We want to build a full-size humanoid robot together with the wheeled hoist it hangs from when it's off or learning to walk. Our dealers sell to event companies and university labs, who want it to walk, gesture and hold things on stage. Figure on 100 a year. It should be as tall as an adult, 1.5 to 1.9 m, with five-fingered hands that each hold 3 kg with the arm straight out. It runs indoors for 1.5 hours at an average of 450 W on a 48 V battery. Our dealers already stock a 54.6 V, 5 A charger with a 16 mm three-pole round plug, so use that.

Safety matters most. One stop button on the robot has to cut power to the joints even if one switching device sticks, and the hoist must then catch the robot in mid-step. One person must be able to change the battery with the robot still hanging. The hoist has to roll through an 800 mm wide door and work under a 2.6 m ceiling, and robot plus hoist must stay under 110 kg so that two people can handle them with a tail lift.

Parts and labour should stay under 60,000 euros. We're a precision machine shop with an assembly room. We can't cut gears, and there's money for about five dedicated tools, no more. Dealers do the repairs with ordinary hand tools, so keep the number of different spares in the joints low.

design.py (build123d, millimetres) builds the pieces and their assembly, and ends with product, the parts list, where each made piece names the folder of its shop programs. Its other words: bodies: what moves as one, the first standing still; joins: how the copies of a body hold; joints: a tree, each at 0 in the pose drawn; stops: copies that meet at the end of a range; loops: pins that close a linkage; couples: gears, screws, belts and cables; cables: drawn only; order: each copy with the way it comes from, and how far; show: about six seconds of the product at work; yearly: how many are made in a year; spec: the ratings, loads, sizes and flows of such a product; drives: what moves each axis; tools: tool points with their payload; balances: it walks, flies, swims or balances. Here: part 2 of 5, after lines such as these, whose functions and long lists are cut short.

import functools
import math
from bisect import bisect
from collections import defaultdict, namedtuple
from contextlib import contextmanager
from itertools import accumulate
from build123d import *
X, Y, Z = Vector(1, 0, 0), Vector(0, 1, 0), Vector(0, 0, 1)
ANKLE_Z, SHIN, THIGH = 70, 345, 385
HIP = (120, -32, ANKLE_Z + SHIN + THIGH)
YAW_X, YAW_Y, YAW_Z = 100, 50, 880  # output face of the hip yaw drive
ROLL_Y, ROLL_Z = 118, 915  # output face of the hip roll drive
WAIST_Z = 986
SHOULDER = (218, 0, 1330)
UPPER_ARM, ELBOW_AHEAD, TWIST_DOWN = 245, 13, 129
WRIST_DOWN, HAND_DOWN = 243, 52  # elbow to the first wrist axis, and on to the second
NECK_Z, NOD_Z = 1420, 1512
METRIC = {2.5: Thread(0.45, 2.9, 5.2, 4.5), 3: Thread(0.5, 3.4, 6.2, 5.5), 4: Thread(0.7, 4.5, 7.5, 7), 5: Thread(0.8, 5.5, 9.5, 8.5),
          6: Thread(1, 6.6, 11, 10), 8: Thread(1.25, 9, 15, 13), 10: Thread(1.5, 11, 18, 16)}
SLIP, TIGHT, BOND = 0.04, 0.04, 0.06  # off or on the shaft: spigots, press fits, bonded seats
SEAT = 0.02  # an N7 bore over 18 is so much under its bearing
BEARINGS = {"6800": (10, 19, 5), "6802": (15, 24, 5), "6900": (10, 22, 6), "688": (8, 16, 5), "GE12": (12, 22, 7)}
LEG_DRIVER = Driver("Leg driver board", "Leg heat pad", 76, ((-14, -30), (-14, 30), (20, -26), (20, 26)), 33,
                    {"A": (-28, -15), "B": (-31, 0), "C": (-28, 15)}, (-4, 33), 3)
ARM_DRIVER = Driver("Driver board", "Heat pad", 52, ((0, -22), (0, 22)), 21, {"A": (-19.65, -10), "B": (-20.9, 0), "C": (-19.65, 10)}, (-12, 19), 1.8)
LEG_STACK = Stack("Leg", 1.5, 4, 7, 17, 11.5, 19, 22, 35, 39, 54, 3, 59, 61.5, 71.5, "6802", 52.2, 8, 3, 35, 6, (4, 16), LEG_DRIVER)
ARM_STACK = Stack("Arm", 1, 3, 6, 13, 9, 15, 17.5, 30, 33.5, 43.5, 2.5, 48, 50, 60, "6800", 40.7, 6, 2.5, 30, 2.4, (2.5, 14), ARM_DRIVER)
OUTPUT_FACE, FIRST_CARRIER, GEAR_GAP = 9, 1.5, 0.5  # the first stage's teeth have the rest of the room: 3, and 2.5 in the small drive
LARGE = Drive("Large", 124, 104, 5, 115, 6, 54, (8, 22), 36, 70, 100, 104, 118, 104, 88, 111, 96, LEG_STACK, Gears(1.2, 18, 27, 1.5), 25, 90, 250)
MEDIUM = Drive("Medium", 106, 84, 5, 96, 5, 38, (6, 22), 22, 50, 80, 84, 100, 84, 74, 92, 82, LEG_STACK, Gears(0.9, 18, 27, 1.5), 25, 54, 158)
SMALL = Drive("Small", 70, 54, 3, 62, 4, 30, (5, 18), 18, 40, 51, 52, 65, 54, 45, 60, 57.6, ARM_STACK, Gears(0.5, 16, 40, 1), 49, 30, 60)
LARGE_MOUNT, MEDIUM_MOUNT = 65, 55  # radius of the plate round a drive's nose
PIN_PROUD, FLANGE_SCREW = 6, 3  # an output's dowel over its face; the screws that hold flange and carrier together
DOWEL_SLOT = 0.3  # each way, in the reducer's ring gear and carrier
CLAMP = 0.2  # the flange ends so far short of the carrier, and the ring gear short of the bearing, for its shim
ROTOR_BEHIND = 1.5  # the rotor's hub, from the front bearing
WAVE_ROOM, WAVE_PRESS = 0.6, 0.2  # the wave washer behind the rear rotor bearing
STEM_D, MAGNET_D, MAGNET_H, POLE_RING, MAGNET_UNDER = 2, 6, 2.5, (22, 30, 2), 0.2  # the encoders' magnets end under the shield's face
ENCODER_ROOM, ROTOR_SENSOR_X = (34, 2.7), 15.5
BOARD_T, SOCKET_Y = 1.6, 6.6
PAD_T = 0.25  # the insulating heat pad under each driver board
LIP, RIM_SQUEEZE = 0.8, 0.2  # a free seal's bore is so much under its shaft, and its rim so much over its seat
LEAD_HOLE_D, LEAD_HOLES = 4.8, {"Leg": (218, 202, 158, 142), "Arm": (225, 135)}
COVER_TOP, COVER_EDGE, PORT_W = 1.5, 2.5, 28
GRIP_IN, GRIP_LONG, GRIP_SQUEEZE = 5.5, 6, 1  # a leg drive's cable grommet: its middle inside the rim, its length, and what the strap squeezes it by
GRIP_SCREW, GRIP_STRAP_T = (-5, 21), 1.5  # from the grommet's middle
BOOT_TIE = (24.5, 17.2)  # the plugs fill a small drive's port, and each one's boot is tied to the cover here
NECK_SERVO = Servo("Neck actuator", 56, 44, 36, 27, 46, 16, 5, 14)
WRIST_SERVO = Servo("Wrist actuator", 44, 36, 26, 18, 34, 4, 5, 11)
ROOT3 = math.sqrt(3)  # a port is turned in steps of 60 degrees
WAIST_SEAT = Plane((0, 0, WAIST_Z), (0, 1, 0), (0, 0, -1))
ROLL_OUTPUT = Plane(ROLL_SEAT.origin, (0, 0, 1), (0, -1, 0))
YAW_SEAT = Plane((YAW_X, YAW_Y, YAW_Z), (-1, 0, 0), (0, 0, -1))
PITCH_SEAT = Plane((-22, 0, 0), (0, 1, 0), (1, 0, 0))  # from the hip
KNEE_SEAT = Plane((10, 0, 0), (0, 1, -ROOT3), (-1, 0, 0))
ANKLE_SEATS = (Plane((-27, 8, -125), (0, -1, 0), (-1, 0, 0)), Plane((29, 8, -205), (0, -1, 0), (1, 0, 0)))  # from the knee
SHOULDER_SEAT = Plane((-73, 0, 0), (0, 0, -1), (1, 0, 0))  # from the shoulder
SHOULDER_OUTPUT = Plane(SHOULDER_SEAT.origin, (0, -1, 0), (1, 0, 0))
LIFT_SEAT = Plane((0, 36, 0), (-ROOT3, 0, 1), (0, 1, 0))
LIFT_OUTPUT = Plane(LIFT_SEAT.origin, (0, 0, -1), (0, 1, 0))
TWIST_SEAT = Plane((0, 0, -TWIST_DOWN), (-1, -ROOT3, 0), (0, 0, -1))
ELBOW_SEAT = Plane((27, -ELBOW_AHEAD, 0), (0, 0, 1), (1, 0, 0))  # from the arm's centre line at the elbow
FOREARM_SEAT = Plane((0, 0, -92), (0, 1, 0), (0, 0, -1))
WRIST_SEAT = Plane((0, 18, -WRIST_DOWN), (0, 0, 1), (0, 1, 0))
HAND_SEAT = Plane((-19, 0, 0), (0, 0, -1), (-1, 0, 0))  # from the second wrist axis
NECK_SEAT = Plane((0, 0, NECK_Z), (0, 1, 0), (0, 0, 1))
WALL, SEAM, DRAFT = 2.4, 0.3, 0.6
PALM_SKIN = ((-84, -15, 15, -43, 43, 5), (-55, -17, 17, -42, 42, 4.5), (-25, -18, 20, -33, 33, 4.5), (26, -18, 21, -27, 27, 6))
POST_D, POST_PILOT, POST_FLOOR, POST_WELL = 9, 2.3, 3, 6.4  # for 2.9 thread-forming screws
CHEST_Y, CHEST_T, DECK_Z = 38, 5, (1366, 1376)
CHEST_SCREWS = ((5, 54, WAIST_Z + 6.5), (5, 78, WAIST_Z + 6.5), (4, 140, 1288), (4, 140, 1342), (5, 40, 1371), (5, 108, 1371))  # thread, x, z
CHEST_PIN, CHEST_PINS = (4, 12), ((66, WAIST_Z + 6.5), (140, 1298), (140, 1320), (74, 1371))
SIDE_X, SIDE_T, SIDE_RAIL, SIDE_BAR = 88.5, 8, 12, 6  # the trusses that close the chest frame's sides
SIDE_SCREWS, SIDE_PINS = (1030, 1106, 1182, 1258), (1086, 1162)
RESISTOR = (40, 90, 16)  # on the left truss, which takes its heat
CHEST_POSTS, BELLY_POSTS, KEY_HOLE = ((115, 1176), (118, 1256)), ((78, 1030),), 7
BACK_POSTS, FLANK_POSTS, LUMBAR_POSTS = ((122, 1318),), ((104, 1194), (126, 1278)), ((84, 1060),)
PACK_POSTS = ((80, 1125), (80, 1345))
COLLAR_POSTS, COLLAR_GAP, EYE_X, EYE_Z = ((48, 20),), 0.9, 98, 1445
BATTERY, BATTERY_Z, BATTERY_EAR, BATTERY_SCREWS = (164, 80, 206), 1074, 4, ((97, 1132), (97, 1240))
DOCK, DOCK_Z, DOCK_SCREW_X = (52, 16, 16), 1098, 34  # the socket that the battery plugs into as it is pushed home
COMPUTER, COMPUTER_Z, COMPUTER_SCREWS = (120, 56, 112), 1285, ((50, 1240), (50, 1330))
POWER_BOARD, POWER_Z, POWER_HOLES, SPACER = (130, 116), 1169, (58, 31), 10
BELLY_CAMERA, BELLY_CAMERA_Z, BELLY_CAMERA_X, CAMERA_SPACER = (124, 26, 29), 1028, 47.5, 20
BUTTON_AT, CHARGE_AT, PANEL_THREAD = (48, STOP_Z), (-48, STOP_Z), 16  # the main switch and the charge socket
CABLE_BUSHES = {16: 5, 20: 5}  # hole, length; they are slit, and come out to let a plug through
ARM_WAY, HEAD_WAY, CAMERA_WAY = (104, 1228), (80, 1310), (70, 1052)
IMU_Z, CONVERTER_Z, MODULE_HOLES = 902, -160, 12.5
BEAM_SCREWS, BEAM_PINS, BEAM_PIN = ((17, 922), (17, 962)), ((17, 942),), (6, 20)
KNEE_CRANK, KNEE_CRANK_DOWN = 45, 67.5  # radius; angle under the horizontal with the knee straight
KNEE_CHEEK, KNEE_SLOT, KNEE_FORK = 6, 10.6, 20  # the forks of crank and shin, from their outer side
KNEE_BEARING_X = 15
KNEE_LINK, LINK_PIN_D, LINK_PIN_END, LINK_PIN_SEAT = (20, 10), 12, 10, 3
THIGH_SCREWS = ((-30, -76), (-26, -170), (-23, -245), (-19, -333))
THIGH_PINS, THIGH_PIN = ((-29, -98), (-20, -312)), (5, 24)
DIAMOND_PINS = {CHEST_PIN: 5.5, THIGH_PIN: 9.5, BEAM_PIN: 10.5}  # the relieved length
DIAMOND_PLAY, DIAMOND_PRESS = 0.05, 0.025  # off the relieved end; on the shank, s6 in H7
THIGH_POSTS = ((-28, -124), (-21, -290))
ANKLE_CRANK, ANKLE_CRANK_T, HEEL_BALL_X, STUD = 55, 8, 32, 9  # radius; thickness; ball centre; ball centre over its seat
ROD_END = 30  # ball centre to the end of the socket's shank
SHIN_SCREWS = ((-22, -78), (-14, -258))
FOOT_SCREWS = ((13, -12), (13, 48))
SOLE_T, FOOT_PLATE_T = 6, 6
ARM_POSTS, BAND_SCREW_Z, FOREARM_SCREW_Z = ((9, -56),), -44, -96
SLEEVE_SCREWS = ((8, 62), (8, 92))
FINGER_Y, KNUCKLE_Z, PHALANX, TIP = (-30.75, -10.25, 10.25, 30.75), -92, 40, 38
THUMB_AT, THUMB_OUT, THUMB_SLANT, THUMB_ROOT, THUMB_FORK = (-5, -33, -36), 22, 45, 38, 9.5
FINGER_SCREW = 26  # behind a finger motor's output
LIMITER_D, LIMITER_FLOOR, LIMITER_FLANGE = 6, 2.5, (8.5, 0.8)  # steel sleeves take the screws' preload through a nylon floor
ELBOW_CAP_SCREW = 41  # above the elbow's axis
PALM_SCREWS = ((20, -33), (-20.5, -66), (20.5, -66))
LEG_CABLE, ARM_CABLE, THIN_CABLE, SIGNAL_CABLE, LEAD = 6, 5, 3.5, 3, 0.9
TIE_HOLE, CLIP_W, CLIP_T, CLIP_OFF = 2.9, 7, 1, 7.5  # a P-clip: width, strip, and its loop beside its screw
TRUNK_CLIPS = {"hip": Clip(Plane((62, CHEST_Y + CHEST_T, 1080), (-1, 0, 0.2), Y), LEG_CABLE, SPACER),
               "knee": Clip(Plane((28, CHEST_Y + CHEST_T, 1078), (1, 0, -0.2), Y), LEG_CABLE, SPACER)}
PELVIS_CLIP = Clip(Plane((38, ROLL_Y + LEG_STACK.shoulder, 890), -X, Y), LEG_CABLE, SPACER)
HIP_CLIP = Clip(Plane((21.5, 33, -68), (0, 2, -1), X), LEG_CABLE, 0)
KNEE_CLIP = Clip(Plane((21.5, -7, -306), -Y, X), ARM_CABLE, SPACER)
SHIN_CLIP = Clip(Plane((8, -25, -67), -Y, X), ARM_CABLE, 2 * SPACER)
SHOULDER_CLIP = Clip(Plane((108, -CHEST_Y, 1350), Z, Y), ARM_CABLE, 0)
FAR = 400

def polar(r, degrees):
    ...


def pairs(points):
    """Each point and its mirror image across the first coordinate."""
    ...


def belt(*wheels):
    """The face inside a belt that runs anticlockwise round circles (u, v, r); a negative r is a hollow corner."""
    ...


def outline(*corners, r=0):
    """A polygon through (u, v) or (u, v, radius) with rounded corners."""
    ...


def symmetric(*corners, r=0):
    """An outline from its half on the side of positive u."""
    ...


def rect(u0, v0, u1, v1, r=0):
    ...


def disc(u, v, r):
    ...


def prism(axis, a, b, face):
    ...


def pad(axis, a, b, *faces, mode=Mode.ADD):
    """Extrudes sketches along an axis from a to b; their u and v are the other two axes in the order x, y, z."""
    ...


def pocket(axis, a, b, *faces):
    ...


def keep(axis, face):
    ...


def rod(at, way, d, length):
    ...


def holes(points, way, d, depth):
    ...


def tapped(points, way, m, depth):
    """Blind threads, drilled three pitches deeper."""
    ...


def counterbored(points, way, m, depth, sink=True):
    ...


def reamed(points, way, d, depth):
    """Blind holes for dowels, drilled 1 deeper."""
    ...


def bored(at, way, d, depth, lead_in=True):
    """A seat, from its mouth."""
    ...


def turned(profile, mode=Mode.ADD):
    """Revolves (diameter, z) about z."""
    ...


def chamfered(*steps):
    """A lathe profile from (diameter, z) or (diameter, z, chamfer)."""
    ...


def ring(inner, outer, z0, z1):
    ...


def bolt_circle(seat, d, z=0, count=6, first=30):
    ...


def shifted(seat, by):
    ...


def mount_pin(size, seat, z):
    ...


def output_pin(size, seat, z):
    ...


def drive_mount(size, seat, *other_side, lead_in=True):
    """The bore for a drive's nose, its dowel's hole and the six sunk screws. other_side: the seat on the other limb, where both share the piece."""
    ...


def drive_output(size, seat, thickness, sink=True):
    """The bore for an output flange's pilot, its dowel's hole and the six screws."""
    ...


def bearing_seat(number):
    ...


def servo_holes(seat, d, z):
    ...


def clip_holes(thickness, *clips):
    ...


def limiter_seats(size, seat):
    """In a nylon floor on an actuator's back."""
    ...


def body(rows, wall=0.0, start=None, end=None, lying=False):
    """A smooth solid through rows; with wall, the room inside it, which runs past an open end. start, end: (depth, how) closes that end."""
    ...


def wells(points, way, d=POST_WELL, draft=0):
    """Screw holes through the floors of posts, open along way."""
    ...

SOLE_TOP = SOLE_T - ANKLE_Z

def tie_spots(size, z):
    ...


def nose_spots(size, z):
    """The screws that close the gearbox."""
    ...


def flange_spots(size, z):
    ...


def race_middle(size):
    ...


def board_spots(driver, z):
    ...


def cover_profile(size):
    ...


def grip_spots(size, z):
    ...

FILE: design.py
def drive_cover(size):
    t, inside = size.stack, size.d / 2 - 2.5
    lobe, corner, middle = METRIC[t.tie].sink / 2 + 1, 3.2, size.tie_circle / 2  # a lobe round each tie screw
    spread = math.degrees((lobe + corner + 0.5) / (inside - corner))
    wheels = [w for a in (60, 180, 300) for w in ((0, 0, inside), (*polar(inside - corner, a - spread), corner), (*polar(middle, a), -lobe),
                                                  (*polar(inside - corner, a + spread), corner))]
    if t is LEG_STACK:  # it is solid beside the port, for the strap's screws
        a = math.degrees(math.acos((grip_spots(size, 0)[0][0] - 4 - corner) / (inside - corner)))
        wheels += [(0, 0, inside), *((*polar(inside - corner, s * a), corner) for s in (-1, 1))]
    with BuildPart() as cover:
        turned(cover_profile(size))
        pocket("z", COVER_TOP - t.end, -t.shield, belt(*wheels))
        pocket("z", -t.end, -t.shield, rect(t.driver.mouth - 3.5, -PORT_W / 2, size.d, PORT_W / 2, 3.5))  # for both plugs
        holes(tie_spots(size, -t.end), Z, METRIC[t.tie].clear, 12)
        holes(tie_spots(size, -t.end), Z, METRIC[t.tie].sink, t.tie)
        if t is LEG_STACK:
            holes(grip_spots(size, -t.end), Z, 3, t.end - t.shield)
        else:
            holes([(BOOT_TIE[0], s * BOOT_TIE[1], -t.end) for s in (1, -1)], Z, TIE_HOLE, COVER_TOP)
    return cover.part


def make_port_grommet():
    """It stands on the shield, z = 0, and is drawn free; its slits aren't drawn."""
    high = LEG_STACK.end - LEG_STACK.shield
    with BuildPart() as grommet:
        pad("x", -GRIP_LONG / 2, GRIP_LONG / 2, rect(-PORT_W / 2, 0, PORT_W / 2, high + GRIP_SQUEEZE))
        holes([(-GRIP_LONG / 2, s * SOCKET_Y, high / 2) for s in (1, -1)], X, LEG_CABLE, GRIP_LONG)
    return grommet.part


def make_port_strap():
    x, y = GRIP_SCREW
    with BuildPart() as strap:
        pad("z", 0, GRIP_STRAP_T, belt((x, y, 3.6), (x, -y, 3.6), (0, -PORT_W / 2, GRIP_LONG / 2), (0, PORT_W / 2, GRIP_LONG / 2)))
        holes([(x, s * y, 0) for s in (1, -1)], Z, METRIC[3].clear, GRIP_STRAP_T)
    return strap.part


def shaft_profile(t):
    inner, _, width = BEARINGS[t.bearing]
    front, seat = t.gear + width, inner + 5 - BOND
    return chamfered((t.shaft_bore, 1 - t.gear, 0.3), (inner, 1 - t.gear, 0.4), (inner, -front), (inner + 2.5, -front), (inner + 2.5, -front - 0.5),
                     (inner + 8, -front - 0.5), (inner + 8, -front - ROTOR_BEHIND), (seat, -front - ROTOR_BEHIND), (seat, 1 - t.rear, 0.3),
                     (inner + 2.5, 1 - t.rear), (inner + 2.5, -t.rear), (inner, -t.rear), (inner, -t.rear - width, 0.4), (t.shaft_bore, -t.rear - width))


def revolved(profile):
    with BuildPart() as piece:
        turned(profile)
    return piece.part


def board_disc(driver, thickness):
    with BuildPart() as board:
        pad("z", 0, thickness, disc(0, 0, driver.d / 2))
        holes(board_spots(driver, 0), Z, 2.7, thickness)
    return board.part


def make_driver_board():
    return board_disc(ARM_DRIVER, BOARD_T)


def make_leg_driver_board():
    return board_disc(LEG_DRIVER, BOARD_T)


# ---------------------------------------------------------------- Bought parts of the drives
def output_seal(size):
    t, inner, outer = size.stack, race_middle(size) - 1.6 - LIP, size.race - size.stack.lip + RIM_SQUEEZE
    return revolved([(inner, -t.face), (outer, -t.face), (outer, 0.4 - t.race), (inner + 2 + LIP, 0.4 - t.race), (inner, -t.face - 0.6)])


def roller_ring(size, outer):
    t, s = size.stack, 1 if outer else -1
    split, far, middle = race_middle(size) + s * 0.1, size.race if outer else size.bore, -(t.race + t.back) / 2
    v = (size.race - size.bore) / 10
    return revolved([(far, -t.race), (split, -t.race), (split, middle + v), (split + 2 * v, middle), (split, middle - v), (split, -t.back),
                     (far, -t.back)])


def bearing_shim(size):
    t = size.stack
    return revolved(ring(size.race - t.lip, size.race - 0.2, -t.back - CLAMP, -t.back))


def wave_washer(t):
    """Drawn flat."""
    _, outer, width = BEARINGS[t.bearing]
    return revolved(ring(outer - 3.5, outer - 0.4, -t.rear - width - WAVE_ROOM, WAVE_PRESS - t.rear - width))


def dowel_slot(p, d):
    """Radial, so that the dowel clocks the piece and leaves its centring to the spigot."""
    return belt((p.X - DOWEL_SLOT, 0, d / 2), (p.X + DOWEL_SLOT, 0, d / 2))


def ring_gear(size):
    t, inner = size.stack, race_middle(size) + 1.6
    _, outer, width = BEARINGS[t.bearing]
    with BuildPart() as gear:
        turned([(inner, -t.back - CLAMP), (size.race, -t.back - CLAMP), (size.race, -t.cap), (size.d, -t.cap), (size.d, -t.ring), (size.gear_d, -t.ring),
                (size.gear_d, -t.gear), (outer + 5, -t.gear),
                (outer + 5, -t.gear - width), (outer - SEAT, -t.gear - width), (outer - SEAT, -t.gear), (outer - 3, -t.gear), (outer - 3, 2 - t.gear),
                (inner, 2 - t.gear)])
        holes(bolt_circle(Plane.XY, size.mount_circle), -Z, METRIC[size.mount].clear, t.ring)
        holes(nose_spots(size, 0), -Z, METRIC[t.tie].clear, t.ring)
        pocket("z", -t.ring, 0, dowel_slot(mount_pin(size, Plane.XY, 0), t.pin[0]))
    return gear.part


def carrier_depth(size):
    return size.stack.back - size.stack.hub


def first_stage(size):
    """How deep it begins."""
    return size.stack.back + size.gears.collar + OUTPUT_FACE + GEAR_GAP


def planet_carrier(size):
    """Its hub lies in the output bearing and holds all threads and the dowel, so that nothing enters the gear room behind it."""
    t, g, collar = size.stack, size.gears, race_middle(size) - 1
    planets = bolt_circle(Plane.XY, g.module * (g.sun + g.planet), 0, 3, 60)
    with BuildPart() as carrier:
        turned(chamfered((STEM_D, -t.hub), (size.bore, -t.hub, 0.5), (size.bore, -t.back), (collar, -t.back), (collar, -t.back - g.collar),
                         (STEM_D, -t.back - g.collar)))
        pad("z", -first_stage(size), -t.back - g.collar, *(disc(p.X, p.Y, g.module * (g.planet - 2.5) / 2) for p in planets))
        turned(ring(g.module * g.sun + 1, collar, 2 + GEAR_GAP - t.gear, -first_stage(size)))
        holes(bolt_circle(Plane.XY, size.out_circle, -t.hub), -Z, size.out, carrier_depth(size))
        holes(flange_spots(size, -t.hub), -Z, FLANGE_SCREW, carrier_depth(size))
        pocket("z", PIN_PROUD - size.pin[1], 0, dowel_slot(output_pin(size, Plane.XY, 0), size.pin[0]))
    return carrier.part


def sun_gear(size):
    t, stub = size.stack, size.stack.shaft_bore + 0.02  # pressed in with retaining compound
    d, top, neck = size.gears.module * size.gears.sun, -first_stage(size) - FIRST_CARRIER, 2 + GEAR_GAP / 2 - t.gear
    return revolved([(STEM_D + 0.6, top), (d, top), (d, neck), (t.shaft_bore + 4, neck), (t.shaft_bore + 4, 1 - t.gear), (stub, 1 - t.gear),
                     (stub, -t.gear - 9), (STEM_D + 0.6, -t.gear - 9)])


def stator(size):
    t, d, coil = size.stack, size.stator - BOND, size.recess - 1
    with BuildPart() as iron:
        turned([(size.gap + 0.5, -t.iron), (size.gap + 2, -t.iron), (size.gap + 2, t.turns - t.iron), (coil, t.turns - t.iron), (coil, -t.iron),
                (d, -t.iron), (d, -t.iron_end), (coil, -t.iron_end),
                (coil, -t.iron_end - t.turns), (size.gap + 2, -t.iron_end - t.turns), (size.gap + 2, -t.iron_end), (size.gap + 0.5, -t.iron_end)])
        holes(tie_spots(size, -t.iron), -Z, METRIC[t.tie].clear, t.iron_end - t.iron)
    return iron.part


def rotor(size):
    t = size.stack
    inner, _, width = BEARINGS[t.bearing]
    a, d = t.gear + width + ROTOR_BEHIND, size.gap - 0.5
    return revolved([(inner + 5, -a), (d - 8, -a), (d - 8, -t.iron), (d, -t.iron), (d, -t.iron_end), (d - 8, -t.iron_end), (d - 8, -a - 2),
                     (inner + 10, -a - 2), (inner + 10, 1 - t.rear), (inner + 5, 1 - t.rear)])


def heat_pad(driver):
    with BuildPart() as sheet:
        add(board_disc(driver, PAD_T))
        holes([(0, 0, 0)], Z, ENCODER_ROOM[0], PAD_T)
    return sheet.part


def make_lead_bush():
    return revolved(ring(4.1, LEAD_HOLE_D + TIGHT, 0, 3.5))


def rotor_magnet(t):
    """Five pole pairs on an aluminium hub, which have no field on the axis: 50 mT at their own sensor, against 3 mT from the output's magnet."""
    (inner, _, width), (bore, d, high), stub = BEARINGS[t.bearing], POLE_RING, t.shaft_bore - BOND
    end, face, way = -t.rear - width, MAGNET_UNDER - t.shield, STEM_D + 0.6
    return revolved([(way, end + 3), (stub, end + 3), (stub, end), (inner, end), (inner, face + high), (d, face + high), (d, face), (bore, face),
                     (bore, face + 0.5), (MAGNET_D + 1, face + 0.5), (MAGNET_D + 1, face + MAGNET_H + 0.5), (way, face + MAGNET_H + 0.5)])


def output_magnet(t):
    """69 mT at its sensor, through the board."""
    face, stem = MAGNET_UNDER - t.shield, STEM_D - BOND
    return revolved([(0, -t.hub - 1), (stem, -t.hub - 1), (stem, face + MAGNET_H), (MAGNET_D, face + MAGNET_H), (MAGNET_D, face), (0, face)])


def servo_case(size):
    with BuildPart() as case:
        turned(chamfered((size.bore, -9), (size.flange + 0.2, -9), (size.flange + 0.2, -1), (size.d, -1, 1), (size.d, -size.length, 1),
                         (size.bore, -size.length)))
        holes(servo_holes(Plane.XY, size.rear_circle, -size.length), Z, 3, 8)
    return case.part


def servo_output(size):
    with BuildPart() as output:
        turned(ring(size.bore, size.flange, -8.9, 0))
        holes(servo_holes(Plane.XY, size.out_circle, 0), -Z, 3, 8)
    return output.part


# ================================================================ Standard parts
def cap_screw(m, length):
    with BuildPart() as screw:
        turned([(0, -length), (m, -length), (m, 0), (METRIC[m].head, 0), (METRIC[m].head, m), (0, m)])
        with BuildSketch(Plane.XY.offset(m)):
            RegularPolygon(0.46 * m, 6)
        extrude(amount=-0.55 * m, mode=Mode.SUBTRACT)
    return screw.part


def button_screw(m, length, head):
    with BuildPart() as screw:
        turned([(0, -length), (m, -length), (m, 0), (head, 0), (head, 0.08 * m), (1.55 * m, 0.25 * m), (0.7 * m, 0.55 * m), (0, 0.55 * m)])
        with BuildSketch(Plane.XY.offset(0.55 * m)):
            RegularPolygon(0.33 * m, 6)
        extrude(amount=-0.35 * m, mode=Mode.SUBTRACT)
    return screw.part


def tapping_screw(length):
    return revolved([(0, -length), (0.6, -length), (2.9, 2.3 - length), (2.9, 0), (5.5, 0), (5.5, 1.4), (3.6, 2.4), (0, 2.4)])


def shoulder_screw(d, length, m, thread, head, high):
    with BuildPart() as screw:
        turned([(0, -length - thread), (m, -length - thread), (m, -length), (d, -length), (d, 0), (head, 0), (head, high), (0, high)])
        with BuildSketch(Plane.XY.offset(high)):
            RegularPolygon(0.29 * d, 6)
        extrude(amount=-0.6 * high, mode=Mode.SUBTRACT)
    return screw.part


def hex_nut(m, flats, high, collar=0):
    with BuildPart() as nut:
        with BuildSketch():
            RegularPolygon(flats / 2, 6, major_radius=False)
            Circle(m / 2, mode=Mode.SUBTRACT)
        extrude(amount=high)
        if collar:
            turned([(m, high), (flats - 1, high), (flats - 3, high + collar), (m, high + collar)])
    return nut.part


def bearing_ring(number, outer):
    inner, across, width = BEARINGS[number]
    split, far, v = inner + 0.32 * (across - inner) + 0.1 * outer, across if outer else inner, width / 4
    return revolved([(far, 0), (split, 0), (split, v), (split + v, 2 * v), (split, 3 * v), (split, width), (far, width)])


def knee_bearing(outer):
    """GE12, about its middle."""
    (bore, across, width), ball, wide = BEARINGS["GE12"], 18, 10
    with BuildPart() as race:
        turned(ring(bore, across, -width / 2, width / 2) if outer else ring(bore, across, -wide / 2, wide / 2))
        Sphere(ball / 2 + 0.03 * outer, mode=Mode.SUBTRACT if outer else Mode.INTERSECT)
    return race.part


def cable_bush(hole):
    """Its collar lies on z = 0; slit and ribs aren't drawn."""
    length, bore = CABLE_BUSHES[hole], hole - (3 if hole > 10 else 1.2)
    return revolved(chamfered((bore, 1, 0.5), (hole + 3, 1), (hole + 3, 0), (hole + TIGHT, 0), (hole + TIGHT, -length, 0.2), (bore, -length, 0.2)))


def cable_clip(d):
    """About its screw, on z = 0; the cable runs along y."""
    middle = (CLIP_OFF, d / 2 + CLIP_T)
    with BuildPart() as clip:
        pad("y", -CLIP_W / 2, CLIP_W / 2, rect(-CLIP_W / 2, 0, CLIP_OFF, CLIP_T), disc(*middle, d / 2 + CLIP_T))
        pocket("y", -CLIP_W / 2, CLIP_W / 2, disc(*middle, d / 2))
        holes([(0, 0, 0)], Z, METRIC[3].clear, CLIP_T)
    return clip.part


def make_compression_limiter():
    """It stands on z = 0; its knurl isn't drawn."""
    (flange, high), d = LIMITER_FLANGE, LIMITER_D + TIGHT
    return revolved(chamfered((3.2, 0), (d, 0, 0.2), (d, LIMITER_FLOOR), (flange, LIMITER_FLOOR), (flange, LIMITER_FLOOR + high), (3.2, LIMITER_FLOOR + high)))


def dowel(d, length):
    return revolved(chamfered((0, 0), (d, 0, d / 10), (d, length, d / 10), (0, length)))


def diamond_pin(d, length):
    """Its outer end, from z = 0, is relieved to two lands along y, a fifth of d wide: it enters a hole that lies 0.12 off along x."""
    head, shank, relieved = d - DIAMOND_PLAY, d + DIAMOND_PRESS, DIAMOND_PINS[d, length]
    with BuildPart() as pin:
        turned(chamfered((0, 0), (head, 0, d / 10), (head, relieved), (shank, relieved), (shank, length, d / 10), (0, length)))
        for s in (1, -1):
            pocket("z", 0, relieved, outline(*((s * x * d, s * y * d) for x, y in ((0.36, 0), (0.04, -0.6), (1, -0.6), (1, 0.6), (0.04, 0.6)))))
    return pin.part


# ================================================================ Pelvis and hips
def make_pelvis_plate():
    y0, y1 = ROLL_Y + LEG_STACK.face, ROLL_Y + LEG_STACK.shoulder
    with BuildPart() as plate:
        pad("y", y0, y1, belt((YAW_X, ROLL_Z, MEDIUM_MOUNT), (30, 970, 14), (-30, 970, 14), (-YAW_X, ROLL_Z, MEDIUM_MOUNT), (0, 808, -80)))
        for s in (1, -1):
            drive_mount(MEDIUM, Plane((s * YAW_X, ROLL_Y, ROLL_Z), -X * s, -Y))
        holes([(x, y0, z) for x, z in pairs(BEAM_SCREWS)], Y, METRIC[6].clear, y1 - y0)
        holes([(x, y0, z) for x, z in pairs(BEAM_PINS)], Y, BEAM_PIN[0], y1 - y0)
        holes(pairs([tuple(PELVIS_CLIP.seat.origin)]), -Y, 3, y1 - y0)
        holes([(x, y0, IMU_Z) for x in (MODULE_HOLES, -MODULE_HOLES)], Y, 3, y1 - y0)
    return plate.part


def make_pelvis_beam():
    back = ROLL_Y + LEG_STACK.face
    with BuildPart() as beam:
        pad("x", -28, 28, outline((-42, WAIST_Z), (-42, WAIST_Z - 14), (34, WAIST_Z - 14, 12), (84, 912, 12), (back, 912), (back, WAIST_Z)))
        pocket("x", -28, 28, outline((58, WAIST_Z - 14), (92, 928), (92, WAIST_Z - 14), r=7))
        drive_output(MEDIUM, WAIST_SEAT, 14)
        tapped([(x, back, z) for x, z in pairs(BEAM_SCREWS)], -Y, 6, 13)
        reamed([(x, back, z) for x, z in pairs(BEAM_PINS)], -Y, BEAM_PIN[0], BEAM_PIN[1] / 2 + 1)
        tapped([(x, -34, WAIST_Z - 14) for x in (12, -12)], Z, 3, 8)
    return beam.part


def make_hip_roll_bracket():
    """About the yaw drive's output face."""
    y, z = ROLL_Y - YAW_Y, ROLL_Z - YAW_Z
    with BuildPart() as bracket:
        pad("z", LEG_STACK.face, LEG_STACK.shoulder, belt((0, 0, MEDIUM_MOUNT), (30, y - 4, 4), (-30, y - 4, 4)))
        pad("y", y - 12, y, belt((0, z, 28), (-27, 6, 1), (27, 6, 1)))
        drive_mount(MEDIUM, *(Plane((0, 0, 0), X * s, -Z) for s in (1, -1)))
        drive_output(MEDIUM, shifted(ROLL_OUTPUT, -YAW_SEAT.origin), 12)
    return bracket.part


YAW_FROM_HIP = shifted(YAW_SEAT, -Vector(HIP))


def make_left_hip_yaw_bracket():
    x, y, top = YAW_FROM_HIP.origin
    x0, x1 = PITCH_SEAT.origin.X - LEG_STACK.shoulder, PITCH_SEAT.origin.X - LEG_STACK.face
    with BuildPart() as bracket:
        pad("z", top - 14, top, belt((x, y, 28), (x0 - 8, -24, 8), (x1 + 8, -24, 8)))
        pad("x", x0, x1, belt((0, 0, LARGE_MOUNT), (57.5, top - 20.5, -6.5), (57.5, top - 10, 4), (-36, top - 10, 4)))
        pocket("x", x1 - 1.2, x1, rect(60, -40, 70, 40))  # the way of the nearest screw of the yaw drive's flange
        drive_mount(LARGE, PITCH_SEAT)
        drive_output(MEDIUM, YAW_FROM_HIP, 14, sink=False)
    return bracket.part


# ================================================================ Thigh and knee, about the hip
def knee_seat(face, way):
    """From the frame's face toward the shin; the bearing stops on a lip."""
    _, across, width = BEARINGS["GE12"]
    bored((face, 0, -THIGH), X * way, bearing_seat("GE12"), KNEE_BEARING_X + width / 2 - abs(face))
    holes([(face, 0, -THIGH)], X * way, across - 2.5, 20)


def thigh_windows():
    return [belt((8, z, r), (6, z - 42, r - 2)) for z, r in ((-100, 15), (-185, 12), (-262, 9))]


def make_left_inner_thigh_frame():
    x = PITCH_SEAT.origin.X
    with BuildPart() as frame:
        pad("x", x, x + 11, belt((0, 0, 44), (-6, -THIGH + 55, 22), (0, -THIGH, 24)))
        pad("x", x + 11, 11.5, belt((-30, -74, 10), (-19, -THIGH + 50, 8)))
        pocket("x", x, x + 11, *thigh_windows())
        drive_output(LARGE, PITCH_SEAT, 11)
        knee_seat(x + 11, -1)
        tapped([(11.5, y, z) for y, z in THIGH_SCREWS], -X, 6, 13)
        reamed([(11.5, y, z) for y, z in THIGH_PINS], -X, THIGH_PIN[0], THIGH_PIN[1] - 9)
        holes([(x, y, z) for y, z in THIGH_POSTS], X, 8.2, 40)
    return frame.part


def make_left_outer_thigh_frame():
    x0, x1 = KNEE_SEAT.origin.X + LEG_STACK.face, KNEE_SEAT.origin.X + LEG_STACK.shoulder
    with BuildPart() as frame:
        pad("x", x0, x1, belt((0, 0, LARGE_MOUNT), (-102, -110, -60), (-6, -THIGH + 55, 22), (0, -THIGH, 24), (96, -112, -60)))
        pocket("x", x0, x1, *thigh_windows())
        drive_mount(LARGE, KNEE_SEAT)
        knee_seat(x0, 1)
        holes([(x0, y, z) for y, z in THIGH_SCREWS], X, METRIC[6].clear, 10)
        holes([(x0, y, z) for y, z in THIGH_PINS], X, THIGH_PIN[0], 10)
        holes([(x0, y, z) for y, z in THIGH_POSTS], X, 8.2, 10)
        clip_holes(x1 - x0, HIP_CLIP, KNEE_CLIP)
    return frame.part


CRANK_OUTPUT, CRANK_GRIP = Plane((0, 0, 0), -Y, Z), 2.5


def link_pin_seat(at, way):
    """From a fork's outer face: the screw's head, the pin's end, and the pin itself in the far cheek."""
    at, way = Vector(at), Vector(way)
    holes([at], way, 12.5, KNEE_CHEEK - LINK_PIN_SEAT)
    holes([at], way, LINK_PIN_END, KNEE_CHEEK)
    bored(at + way * KNEE_FORK, -way, LINK_PIN_D, KNEE_FORK - KNEE_CHEEK - 1)


def make_left_knee_crank():
    """On the output face, its arm along x. The link swings over the hub, so the fork's bridge lies to one side."""
    eye, hub = LINK_PIN_D, 35
    with BuildPart() as crank:
        pad("z", 0, KNEE_FORK, belt((0, 0, hub), (KNEE_CRANK - 1, -eye - 4, 11), (KNEE_CRANK, 0, eye)))
        pocket("z", KNEE_CHEEK, KNEE_FORK, outline((-60, -eye), (KNEE_CRANK - eye, -eye, 3.5), (KNEE_CRANK - eye, 0), (KNEE_CRANK, 60), (-60, 60))
               - disc(KNEE_CRANK, 0, eye), disc(0, 0, LARGE.pilot / 2 + 1))
        pocket("z", KNEE_CHEEK, KNEE_CHEEK + KNEE_SLOT, rect(0, -eye, 70, 60))
        drive_output(LARGE, CRANK_OUTPUT, KNEE_FORK, sink=False)
        holes(bolt_circle(CRANK_OUTPUT, LARGE.out_circle, CRANK_GRIP), Z, METRIC[LARGE.out].sink, KNEE_FORK)
        link_pin_seat((KNEE_CRANK, 0, 0), Z)
    return crank.part


def make_knee_link():
    """It buckles at 23 kN between free pins."""
    (wide, thick), eye = KNEE_LINK, 11
    with BuildPart() as link:
        pad("z", 0, thick, disc(0, 0, eye), rect(0, -wide / 2, THIGH, wide / 2), disc(THIGH, 0, eye))
        fillet([e for e in link.edges().filter_by(Axis.Z) if abs(abs(e.center().Y) - wide / 2) < 0.01], 20)
        for x in (0, THIGH):
            bored((x, 0, thick), -Z, LINK_PIN_D + 2, thick)
    return link.part


def link_pin_profile():
    """Its shoulder, z = 0, is drawn against the thick cheek; the journal is f7."""
    journal, end, top = LINK_PIN_D - 0.03, LINK_PIN_END - 0.02, KNEE_FORK - KNEE_CHEEK
    return chamfered((0, top), (journal, top, 0.3), (journal, 0, 0.3), (end, 0), (end, CLAMP - LINK_PIN_SEAT, 0.3), (0, CLAMP - LINK_PIN_SEAT))


def make_knee_link_pin():
    with BuildPart() as pin:
        turned(link_pin_profile())
        holes([(0, 0, -LINK_PIN_SEAT)], Z, 5, KNEE_FORK)
    return pin.part


def make_knee_link_bush():
    return revolved(ring(LINK_PIN_D, LINK_PIN_D + 2 + TIGHT, 0, KNEE_LINK[1]))


# ================================================================ Shin, ankle and foot
KNEE_LEVER = polar(KNEE_CRANK, -KNEE_CRANK_DOWN)
KNEE_LINK_X = KNEE_FORK / 2 - KNEE_CHEEK - KNEE_SLOT / 2


def shin_shell_spots():
    """x of the frame's face, the way that it looks, y and z."""
    return [(way * (26 if way == s else 8), way, y, z) for s, (y, z) in zip((-1, 1), SHIN_SCREWS) for way in (1, -1)]

def make_left_shin_frame():
    (_, y, upper), (_, _, lower) = (tuple(seat.origin) for seat in ANKLE_SEATS)
    with BuildPart() as frame:
        pad("x", -26, 26, belt((0, 0, 20), (-22, -80, 14), (-22, -240, 14), (-58, -312, -40), (0, -SHIN, 15), (58, -290, -40), (y, lower, 35.5),
                               (y, upper, 35.5), (66, -72, -36), (*KNEE_LEVER, 13)))
        for s in (1, -1):  # the head runs between the thigh's frames
            pocket("x", s * KNEE_FORK / 2, s * 26, outline((-60, 40), (60, 40), (60, -102), (20, -62, 10), (-60, -62)))
            pocket("x", s * 23, s * 26, rect(-60, -SHIN - 30, 60, -272))
        for floor, end in ((5, -57), (17, -74)):  # the knee link's slot
            pocket("y", floor, 70, belt((KNEE_LINK_X, 40, KNEE_SLOT / 2), (KNEE_LINK_X, end, KNEE_SLOT / 2)))
        pocket("x", 8, 26, rect(-60, (upper + lower) / 2, 60, -62))
        pocket("x", -26, -8, rect(-60, -272, 60, (upper + lower) / 2))
        pad("x", 26, ANKLE_SEATS[1].origin.X - ARM_STACK.face, disc(y, lower, 35))
        for seat in ANKLE_SEATS:
            holes([seat.origin - seat.z_dir * ARM_STACK.shoulder], -seat.z_dir, SMALL.d + 3, 60)
            drive_mount(SMALL, seat)
        pocket("y", -40, 40, rect(-16, -SHIN - 30, 16, 43 - SHIN, 7))
        for s in (1, -1):
            bored((s * 23, 0, -SHIN), -X * s, bearing_seat("6900"), BEARINGS["6900"][2])
        holes([(-26, 0, -SHIN)], X, 18, 52)
        bored((KNEE_FORK / 2, 0, 0), -X, BEARINGS["GE12"][0], KNEE_FORK)
        link_pin_seat((KNEE_FORK / 2, *KNEE_LEVER), -X)
        tapped([SHIN_CLIP.seat.origin], -X, 3, 10)
        for x, way, y, z in shin_shell_spots():
            tapped([(x, y, z)], -X * way, 3, 8.5)
    return frame.part


def make_ankle_crank():
    with BuildPart() as crank:
        pad("z", 0, ANKLE_CRANK_T, belt((0, 0, 21), (ANKLE_CRANK, 0, 9)))
        drive_output(SMALL, Plane.XY, ANKLE_CRANK_T)
        holes([(ANKLE_CRANK, 0, 0)], Z, 8, ANKLE_CRANK_T)
    return crank.part


def ball_x(seat):
    return abs(seat.origin.X) + ANKLE_CRANK_T + STUD


def rod_length(seat):
    """It enters each socket by 12; the span between the balls is set in half turns."""
    return round(math.dist((ball_x(seat), seat.origin.Y, seat.origin.Z), (HEEL_BALL_X, 0, -SHIN)) - 2 * ROD_END + 24)


def push_rod_profile(seat):
    half = rod_length(seat) / 2
    return chamfered((0, half), (8, half, 0.8), (8, -half, 0.8), (0, -half))


def make_long_push_rod():
    return revolved(push_rod_profile(ANKLE_SEATS[0]))


def make_short_push_rod():
    return revolved(push_rod_profile(ANKLE_SEATS[1]))


def make_ball_stud():
    """About the ball's centre, its thread toward -z."""
    with BuildPart() as stud:
        Sphere(6.5)
        turned([(0, 0), (6, 0), (6, 1.5 - STUD), (11, 1.5 - STUD), (11, -STUD), (8, -STUD), (8, -STUD - 8), (0, -STUD - 8)])
    return stud.part


def make_ball_socket():
    """About the ball's centre, its shank along x."""
    with BuildPart() as socket:
        pad("z", -2.5, 3.5, belt((0, 0, 9.5), (16, 0, 5)))
        add(rod((14, 0, 0), X, 12, ROD_END - 14))
        Sphere(6.55, mode=Mode.SUBTRACT)
        holes([(ROD_END, 0, 0)], -X, 8, 14)
    return socket.part


def make_ankle_cross():
    with BuildPart() as cross:
        pad("z", -9, 9, rect(-15, -23, 15, 23, 7))
        holes([(-15, 0, 0)], X, 8, 30)
        for s in (1, -1):
            tapped([(0, s * 23, 0)], -Y * s, 8, 13)
    return cross.part


def make_foot_bracket():
    floor = SOLE_TOP + FOOT_PLATE_T
    with BuildPart() as bracket:
        pad("x", -23, 23, outline((-31, floor), (ANKLE_CRANK + 9, floor), (ANKLE_CRANK + 9, 9, 8.5), (ANKLE_CRANK - 9, 9, 8.5),
                                  (ANKLE_CRANK - 9, -38, 7), (31, -38, 7), (31, 14), (24, 14),
                                  (24, -44, 8), (-24, -44, 8), (-24, 14), (-31, 14)))
        add(prism("y", -31, 38, rect(-30, floor, 30, 30)) - prism("y", -31, 38, belt((0, 0, 14), (-22, -30, 1), (-22, floor - 5, 1),
                (22, floor - 5, 1), (22, -30, 1))), mode=Mode.SUBTRACT)
        pocket("y", 38, 70, rect(-13, -24, 13, 30, 7))
        for s in (1, -1):
            bored((0, s * 31, 0), -Y * s, bearing_seat("6900"), BEARINGS["6900"][2])
        holes([(0, -31, 0)], Y, 18, 62)
        holes([(-23, ANKLE_CRANK, 0)], X, 8, 46)
        tapped([(x, y, floor) for x, y in pairs(FOOT_SCREWS)], Z, 5, 9.5)
    return bracket.part


def make_foot_plate():
    with BuildPart() as plate:
        pad("z", 0, FOOT_PLATE_T, belt((0, 48, 32), (-8, -108, 33), (8, -108, 33)))
        holes([(x, y, 0) for x, y in pairs(FOOT_SCREWS)], Z, METRIC[5].clear, FOOT_PLATE_T)
        pocket("z", 0, FOOT_PLATE_T, belt((0, -110, 17), (0, -58, 13)))
    return plate.part


# ================================================================ Chest frame
def flat_spots(*clips):
    return [(clip.seat.origin.X, clip.seat.origin.Z) for clip in clips]


def side_spots(heights):
    return [(SIDE_X, z) for z in heights]


def chest_plate(windows, extra):
    """In the flat: u is x, v the height over the sole. extra: (diameter, points) of further holes."""
    low = WAIST_Z + LEG_STACK.face
    with BuildPart() as plate:
        pad("z", 0, CHEST_T, symmetric((40, 1064, 10), (40, low + 18, 4), (45, low + 12, 4), (45, low, 2), (88, low, 4), (110, 1080, 60), (124, 1170, 100),
                                       (128, 1250, 40), (146, 1280, 8), (146, 1348, 6), (118, DECK_Z[1], 6)))
        pocket("z", 0, CHEST_T, *windows)
        for d, points in [*((METRIC[m].clear, [(x, z)]) for m, x, z in CHEST_SCREWS), (CHEST_PIN[0], [*CHEST_PINS, *side_spots(SIDE_PINS)]),
                          (METRIC[4].clear, side_spots(SIDE_SCREWS)), *extra]:
            holes([(x, z, 0) for x, z in pairs(points)], Z, d, CHEST_T)
    return plate.part


def power_board_spots():
    return [(POWER_HOLES[0], POWER_Z + s * POWER_HOLES[1]) for s in (1, -1)]


def make_front_frame_plate():
    """The battery slides out through it, once the chest shell is off."""
    w, _, h = BATTERY
    with BuildPart() as plate:
        add(chest_plate([rect(-w / 2 - 1, BATTERY_Z - 1, w / 2 + 1, BATTERY_Z + h + 1, 9), rect(-44, 1300, 44, 1352, 12)],
                        [(METRIC[3].clear, CHEST_POSTS + BELLY_POSTS), (METRIC[4].clear, [(BELLY_CAMERA_X, BELLY_CAMERA_Z)]), (5, BATTERY_SCREWS),
                         (28, [(84, 1326)]), (3, flat_spots(SHOULDER_CLIP))]))
        holes([(-CAMERA_WAY[0], CAMERA_WAY[1], 0)], Z, 16, CHEST_T)
    return plate.part


def make_rear_frame_plate():
    w, _, h = DOCK
    return chest_plate([rect(-44, 1130, 44, 1214, 14), rect(-36, 1250, 36, 1352, 12),
                        rect(-w / 2 - 0.5, DOCK_Z - h / 2 - 0.5, w / 2 + 0.5, DOCK_Z + h / 2 + 0.5, 3)],
                       [(KEY_HOLE, CHEST_POSTS + BELLY_POSTS), (20, [HEAD_WAY]), (16, [ARM_WAY]),
                        (3, [*BACK_POSTS, *FLANK_POSTS, *LUMBAR_POSTS, *PACK_POSTS, *power_board_spots(), *COMPUTER_SCREWS, (DOCK_SCREW_X, DOCK_Z),
                             *flat_spots(*TRUNK_CLIPS.values())])])


def edge_holes(screws, pins):
    for s in (1, -1):
        for m, x, z in screws:
            tapped([(x, s * CHEST_Y, z)], -Y * s, m, 2 * m + 2.5 if m > 4 else 8.5)
        reamed([(x, s * CHEST_Y, z) for x, z in pins], -Y * s, CHEST_PIN[0], CHEST_PIN[1] - CHEST_T)


def make_waist_plate():
    with BuildPart() as plate:
        pad("z", WAIST_Z + LEG_STACK.face, WAIST_Z + LEG_STACK.shoulder, rect(-88, -CHEST_Y, 88, CHEST_Y, 3), disc(0, 0, MEDIUM_MOUNT))
        fillet([e for e in plate.edges().filter_by(Axis.Z) if abs(math.hypot(e.center().X, e.center().Y) - MEDIUM_MOUNT) < 0.01 and abs(e.center().Y) > 1],
               6.5)
        drive_mount(MEDIUM, WAIST_SEAT)
        pocket("z", WAIST_Z, WAIST_Z + 20, *(rect(s * 60, -17, s * 81, 17, 7) for s in (1, -1)))
        edge_holes([(m, s * x, z) for m, x, z in CHEST_SCREWS[:2] for s in (1, -1)], pairs(CHEST_PINS[:1]))
    return plate.part


def make_side_frame_plate():
    """A rung at each pair of screws, and a diagonal in each bay."""
    y, r = CHEST_Y - SIDE_RAIL, SIDE_BAR / 2
    with BuildPart() as plate:
        pad("x", -SIDE_T / 2, SIDE_T / 2, rect(-CHEST_Y, SIDE_SCREWS[0] - 8, CHEST_Y, SIDE_SCREWS[-1] + 8, 2))
        for k, (low, high) in enumerate(zip(SIDE_SCREWS, SIDE_SCREWS[1:])):
            s, half = (-1) ** k, (high - low) / 2 - 4.5
            window = outline((-s * y, 1.6 * r - half), (s * (y - 1.3 * r), half), (-s * y, half), r=3.5)
            pocket("x", -SIDE_T, SIDE_T, *(Pos(0, (low + high) / 2) * Rot(0, 0, a) * window for a in (0, 180)))
        edge_holes([(4, 0, z) for z in SIDE_SCREWS], [(0, z) for z in SIDE_PINS])
        holes([(-SIDE_T / 2, 0, z) for z in SIDE_SCREWS[1:3]], X, 3, SIDE_T)
    return plate.part


def make_braking_resistor():
    """Its base is x = 0."""
    (w, length, high), half = RESISTOR, (SIDE_SCREWS[2] - SIDE_SCREWS[1]) / 2
    with BuildPart() as resistor:
        pad("x", 0, 2, rect(-w / 2, -length / 2, w / 2, length / 2, 2))
        pad("z", 6 - half, half - 6, outline((1, -w / 2), (high, -w / 2, 4), (high, w / 2, 4), (1, w / 2)))
        holes([(0, 0, s * half) for s in (1, -1)], X, METRIC[3].clear, 2)
    return resistor.part


def make_shoulder_plate():
    """About the shoulder drive's output face."""
    seat = Plane((0, 0, 0), -Z, X)
    with BuildPart() as plate:
        pad("x", -ARM_STACK.shoulder, -ARM_STACK.face, symmetric((CHEST_Y, -48, 3), (CHEST_Y, 16.5, 2), (12, 35, 10)))
        drive_mount(SMALL, seat)
        edge_holes([(m, -5, z - SHOULDER[2]) for m, _, z in CHEST_SCREWS[2:4]], [(-5, z - SHOULDER[2]) for _, z in CHEST_PINS[1:3]])
    return plate.part


def make_deck_plate():
    with BuildPart() as plate:
        pad("z", *DECK_Z, rect(-116, -CHEST_Y, 116, CHEST_Y, 3))
        pocket("z", *DECK_Z, *(rect(s * 58, -20, s * 82, 20, 7) for s in (1, -1)))
        holes([(x, 0, DECK_Z[0]) for x in (EYE_X, -EYE_X)], Z, 10, 10)
        holes([(x, y, DECK_Z[0]) for x, y in pairs(COLLAR_POSTS)], Z, 3, 10)
        holes([(0, 0, DECK_Z[0])], Z, 32, 10)  # cable way
        counterbored(servo_holes(NECK_SEAT, NECK_SERVO.rear_circle, DECK_Z[0] - NECK_Z), Z, 3, 10)
        edge_holes([(m, s * x, z) for m, x, z in CHEST_SCREWS[4:] for s in (1, -1)], pairs(CHEST_PINS[3:]))
    return plate.part


def make_power_board():
    w, h = POWER_BOARD
    with BuildPart() as board:
        pad("z", 0, BOARD_T, rect(-w / 2, -h / 2, w / 2, h / 2))
        holes([(x, s * y, 0) for x, y in pairs([POWER_HOLES]) for s in (1, -1)], Z, 3.2, BOARD_T)
    return board.part


def make_battery():
    """About the front plate's outer face, at its foot."""
    (w, d, h), (dock_w, dock_d, dock_h) = BATTERY, DOCK
    with BuildPart() as battery:
        pad("y", -BATTERY_EAR, d, rect(-w / 2, 0, w / 2, h, 8))
        pad("y", -BATTERY_EAR, 0, *(belt((-x, z - BATTERY_Z, 8), (x, z - BATTERY_Z, 8)) for x, z in BATTERY_SCREWS))
        pad("z", h / 2 - 9, h / 2 + 9, symmetric((52, -1), (52, -34, 12)) - symmetric((44, 0), (44, -27, 6)))  # its handle
        holes([(x, 0, z - BATTERY_Z) for x, z in pairs(BATTERY_SCREWS)], -Y, METRIC[5].clear, BATTERY_EAR)
        z = DOCK_Z - BATTERY_Z
        pocket("y", 2 * (CHEST_Y + CHEST_T) - dock_d, d, rect(-dock_w / 2 - 0.1, z - dock_h / 2 - 0.1, dock_w / 2 + 0.1, z + dock_h / 2 + 0.1, 3.1))
    return battery.part


def make_battery_socket():
    """Its flange lies on y = 0."""
    w, d, h = DOCK
    with BuildPart() as socket:
        pad("y", -d, 8, rect(-w / 2, -h / 2, w / 2, h / 2, 3))
        chamfer(socket.edges().group_by(Axis.Y)[0], 2)
        pad("y", 0, 3, rect(-DOCK_SCREW_X - 6, -h / 2 - 2, DOCK_SCREW_X + 6, h / 2 + 2, 4))
        holes([(s * DOCK_SCREW_X, 0, 0) for s in (1, -1)], Y, METRIC[3].clear, 3)
    return socket.part


def make_computer():
    w, d, h = COMPUTER
    with BuildPart() as computer:
        pad("y", 0, 3, rect(-w / 2, -h / 2, w / 2, h / 2, 5))
        pad("y", 3, d - 16, rect(-43, -h / 2, 43, h / 2, 5))
        pad("y", d - 16, d, *(rect(x - 1.5, 4 - h / 2, x + 1.5, h / 2 - 4) for x in range(-36, 37, 9)))
        holes([(x, 0, z - COMPUTER_Z) for x, z in pairs(COMPUTER_SCREWS)], Y, METRIC[3].clear, 3)
    return computer.part


def depth_camera(size, spacing, m):
    """Its back is y = 0, and it looks along -y."""
    w, d, h = size
    with BuildPart() as camera:
        pad("y", -d, 0, rect(-w / 2, -h / 2, w / 2, h / 2, 10))
        holes([(x * w / 10, -d, 0) for x in (-3.6, -1, 1.4, 3.6)], Y, 11, 0.8)
        holes([(x, 0, 0) for x in (spacing, -spacing)], -Y, m, 7)
    return camera.part


def make_fan():
    with BuildPart() as fan:
        pad("z", 0, 10, rect(-30, -30, 30, 30, 4))
        holes([(0, 0, 0)], Z, 56, 10)
        pad("z", 1, 9, disc(0, 0, 12), *(Rot(0, 0, a) * outline((10, -3), (28.5, 2), (28.5, 4), (10, 0)) for a in range(0, 360, 40)))
        holes([(k, k, 0) for k in (25, -25)], Z, 3.4, 10)
    return fan.part


def make_stop_button():
    """IEC 60947-5-1 panel hole of 22.3; the panel's face is z = 0."""
    return revolved([(0, -38), (21, -38), (21, -12), (22, -12), (22, 0), (30, 0), (30, 5), (16, 6), (16, 12), (34, 12), (34, 17), (24, 22), (0, 23)])


def panel_part(length):
    """The M16 body of a part in the back pack's panel, whose face is z = 0."""
    turned([(0, -length), (14, -length), (14, -10), (PANEL_THREAD, -10), (PANEL_THREAD, 0), (19, 0), (19, 2), (0, 2)])


def make_power_button():
    with BuildPart() as button:
        panel_part(30)
        pad("z", 2, 3.5, disc(0, 0, 6))
    return button.part


def make_charge_socket():
    with BuildPart() as socket:
        panel_part(16)
        holes([(0, 0, 2)], -Z, 12, 9)
    return socket.part


def make_charge_plug():
    return revolved(chamfered((0, -7), (12, -7, 0.5), (12, 2), (18, 2), (18, 12), (15, 13), (15, 26), (10, 34), (0, 34)))


def make_panel_nut():
    return hex_nut(PANEL_THREAD, 19, 3)


def make_stop_button_nut():
    return revolved(chamfered((22, 0), (30, 0), (30, 6, 1), (22, 6)))


def flanged_module(length):
    with BuildPart() as unit:
        pad("z", 0, 3, rect(-16, -length / 2, 16, length / 2, 3))
        pad("z", 3, 13, rect(-9, -length / 2, 9, length / 2, 2))
        holes([(s * MODULE_HOLES, 0, 0) for s in (1, -1)], Z, METRIC[3].clear, 3)
    return unit.part


def make_lifting_eye():
    """M10; it seats on z = 0, and the eye's axis is y."""
    high = EYE_Z - DECK_Z[1]
    with BuildPart() as eye:
        turned([(0, -10), (10, -10), (10, 0), (19, 0), (19, high - 30), (12, high - 14), (0, high - 14)])
        add(Solid.make_torus(14, 3.5, Plane((0, 0, high), z_dir=Y)))
    return eye.part


# ================================================================ Arm brackets
SHOULDER_HUB = 7  # the arm's cable winds on it
# The upper arm's bone is a channel round the back of the twist drive
ARM_WEB, ARM_WING = (19, 12), (31, 5.5)  # half width, and thickness behind the roll drive's output face
ARM_RIBS, ARM_RIB_TOP, ARM_RIB_ROOT = ((21, 2.8), (26, 5.2)), -42, 8.5  # from this x outward a rib stands so high
FOREARM_RIB = (17, 21)


def make_shoulder_bracket():
    x, y = SHOULDER_SEAT.origin.X + SHOULDER_HUB, LIFT_SEAT.origin.Y
    with BuildPart() as bracket:
        pad("x", x - SHOULDER_HUB, x, disc(0, 0, 20))
        pad("x", x, x + 9, belt((0, 0, 20), (y - 4, -17, 3), (y - 4, 17, 3)))
        pad("y", y - ARM_STACK.shoulder, y - ARM_STACK.face, belt((0, 0, 35), (-46, 40, -20), (x + 4, 19, 1), (x + 4, -19, 1), (-46, -40, -20)))
        pad("x", x, -SMALL.d / 2 - 2, belt((0, 0, 20), (y - 4, -17, 3), (y - 4, 17, 3)) & rect(y - 18, -30, y - ARM_STACK.shoulder, 30))  # it stiffens the corner
        drive_output(SMALL, SHOULDER_OUTPUT, SHOULDER_HUB + 9)
        drive_mount(SMALL, LIFT_SEAT, Plane(LIFT_SEAT.origin, (-ROOT3, 0, -1), Y))
    return bracket.part


def make_upper_arm_bracket():
    y, z = LIFT_SEAT.origin.Y, TWIST_SEAT.origin.Z
    web, wing, foot = ARM_WEB[0], ARM_WING[0], z + ARM_STACK.face
    with BuildPart() as bracket:
        pad("z", z + ARM_STACK.face, z + ARM_STACK.shoulder, belt((0, 0, 35), (wing, y - ARM_RIBS[-1][1], 0), (wing, y, 0), (-wing, y, 0),
                                                                  (-wing, y - ARM_RIBS[-1][1], 0)))
        pad("y", y, y + ARM_WEB[1], belt((0, 0, 21), (-web, foot, 0), (web, foot, 0)))
        pad("y", y, y + ARM_WING[1], belt((0, 0, 21), (10 - wing, ARM_RIB_TOP, 10), (-wing, foot, 0), (wing, foot, 0), (wing - 10, ARM_RIB_TOP, 10)))
        for x, high in ARM_RIBS:
            pad("y", y - high, y, symmetric((wing, foot), (wing, ARM_RIB_TOP, 2), (x, ARM_RIB_TOP, 2), (x, z + ARM_STACK.shoulder, ARM_RIB_ROOT)))
        drive_output(SMALL, LIFT_OUTPUT, ARM_WEB[1])
        # No chamfer mill reaches down beside the arm, so the nose's own chamfer leads it in
        drive_mount(SMALL, TWIST_SEAT, Plane(TWIST_SEAT.origin, (1, -ROOT3, 0), -Z), lead_in=False)
        holes([(x, y, z) for x, z in pairs(ARM_POSTS)], Y, METRIC[3].clear, 8)
        holes([(x, y + 8, z) for x, z in pairs(ARM_POSTS)], Y, POST_D + 0.5, ARM_WEB[1])
        pocket("z", z, z + 10, *(belt((*polar(33.5, a), 4), (*polar(45, a), 4)) for a in (240, 300)))  # cable ways
    return bracket.part


TWIST_FROM_ELBOW = shifted(TWIST_SEAT, Z * UPPER_ARM)


def make_left_elbow_bracket():
    (x, y, _), top = ELBOW_SEAT.origin, TWIST_FROM_ELBOW.origin.Z
    with BuildPart() as bracket:
        pad("z", top - 9, top, belt((0, 0, 22), (x - 2, -19, 1), (x - 2, 22, 1)))
        pad("x", x - ARM_STACK.shoulder, x - ARM_STACK.face, belt((y, 0, 35), (19, top - 4, 1), (-16, top - 4, 1), (-52, 70, -38)))
        drive_output(SMALL, TWIST_FROM_ELBOW, 9, sink=False)
        drive_mount(SMALL, ELBOW_SEAT)
        holes([(x - ARM_STACK.shoulder, y, z) for y, z in SLEEVE_SCREWS], X, 3, 8)
        counterbored([(x - ARM_STACK.face, y, ELBOW_CAP_SCREW)], -X, 3, 8)
    return bracket.part


def make_left_forearm_bracket():
    (x, y, _), floor = ELBOW_SEAT.origin, FOREARM_SEAT.origin.Z + NECK_SERVO.length
    with BuildPart() as bracket:
        pad("z", floor, floor + 8, belt((0, 0, 30), (x + 6, -12, 1), (x + 6, 12, 1)))
        pad("x", x, x + 7, belt((y, 0, 25), (-18, floor + 10, -6), (-11, floor + 4, 1), (11, floor + 4, 1)))
        drive_output(SMALL, ELBOW_SEAT, 7)
        counterbored(servo_holes(FOREARM_SEAT, NECK_SERVO.rear_circle, -NECK_SERVO.length - 8), -Z, 3, 8)
        pocket("z", floor, floor + 8, belt((0, 0, NECK_SERVO.bore / 2), (-40, 0, NECK_SERVO.bore / 2)))  # cable way
        for s in (1, -1):
            tapped([(0, s * 30, BAND_SCREW_Z)], -Y * s, 3, 7)
    return bracket.part


def make_forearm_frame():
    top, y = FOREARM_SEAT.origin.Z, WRIST_SEAT.origin.Y - WRIST_SERVO.length
    with BuildPart() as frame:
        pad("z", top - 8, top, symmetric((23, y - 6, 3), (31, -10, 6), (31, 10, 6), (12, 24, 8)))
        pad("y", y - 6, y, symmetric((FOREARM_RIB[0], -WRIST_DOWN - 17, 5), (FOREARM_RIB[0], top - 1)))
        pad("x", -FOREARM_RIB[1], FOREARM_RIB[1],
            outline((y - 6, top - 1), (y - 6, 22 - WRIST_DOWN), (y + 8, 22 - WRIST_DOWN, 3), (y + 24, top - 30, 20), (y + 24, top - 1)))
        pocket("y", y, 30, rect(-FOREARM_RIB[0], -FAR, FOREARM_RIB[0], top - 8, 4.5))  # a channel, with the hand's converter between its ribs
        counterbored(servo_holes(FOREARM_SEAT, NECK_SERVO.out_circle, 8), Z, 3, 8, sink=False)
        holes([(s * MODULE_HOLES, y, CONVERTER_Z) for s in (1, -1)], -Y, 3, 6)
        counterbored(servo_holes(WRIST_SEAT, WRIST_SERVO.rear_circle, -WRIST_SERVO.length - 6), Y, 3, 6)
        holes([(0, 0, top)], -Z, NECK_SERVO.bore, 8)  # cable way, wide enough for a plug
        for s in (1, -1):
            tapped([(s * 31, 0, FOREARM_SCREW_Z)], -X * s, 3, 7)
    return frame.part


WRIST_FROM_HAND = shifted(WRIST_SEAT, Z * (WRIST_DOWN + HAND_DOWN))


def make_left_wrist_bracket():
    x, y = HAND_SEAT.origin.X, WRIST_SEAT.origin.Y
    with BuildPart() as bracket:
        pad("y", y, y + 6, belt((0, HAND_DOWN, 14), (x - 3, 26, 3), (x - 3, 23, 3), (-4, 24, 4)))
        pad("x", x - 6, x, belt((0, 0, 14), (y + 3, 20, 3), (y + 3, 24, 3), (6, 24, 3)))
        counterbored(servo_holes(WRIST_FROM_HAND, WRIST_SERVO.out_circle, 6), -Y, 3, 6)
        counterbored(servo_holes(HAND_SEAT, WRIST_SERVO.out_circle, 6), X, 3, 6)
    return bracket.part


# ================================================================ Hand, about the second wrist axis; the left palm looks along -x
PALM_ENDS = dict(end=(26, "y"))
FINGER_CASE = (7, 5.5, 38)  # half thickness, half width, length behind the output


def finger_case_room():
    t, w, length = FINGER_CASE
    return prism("y", -w - SEAM, w + SEAM, rect(-t - SEAM, -10, t, length + SEAM))


def finger_screw_spots():
    """Where the heads bear that hold the four fingers and the thumb."""
    x = FINGER_CASE[0] + POST_FLOOR
    return [*((x, y, KNUCKLE_Z + FINGER_SCREW) for y in FINGER_Y), (THUMB_AT[0] + x, THUMB_AT[1] + FINGER_SCREW, THUMB_AT[2])]


def palm_half(x0, x1):
    add(body(PALM_SKIN, **PALM_ENDS))
    keep("y", rect(x0, -FAR, x1, FAR))
    holes([HAND_SEAT.origin], X, WRIST_SERVO.d + SEAM, WRIST_SERVO.length)
    add([Pos(0, y, KNUCKLE_Z) * finger_case_room() for y in FINGER_Y], mode=Mode.SUBTRACT)
    add(Plane(THUMB_AT, X, Y).location * finger_case_room(), mode=Mode.SUBTRACT)
    pocket("z", -47, -19, rect(-30, -60, 6, -22))  # the thumb's root swings here
    pocket("x", -7, 7, rect(-36, -55, 36, -48), rect(4, -50, 14, -15), rect(4, -28, 50, -21))  # cable ways


def make_left_palm():
    with BuildPart() as palm:
        palm_half(-FAR, 1)
        wells([(1, y, z) for y, z in PALM_SCREWS], -X)
    return palm.part


def make_left_hand_back():
    with BuildPart() as back:
        palm_half(1, FAR)
        holes([(1, y, z) for y, z in PALM_SCREWS], X, POST_PILOT, 11)
        holes(finger_screw_spots(), -X, METRIC[2.5].clear, POST_FLOOR)
        holes(finger_screw_spots(), X, METRIC[2.5].sink, 20)
        limiter_seats(WRIST_SERVO, HAND_SEAT)
    return back.part
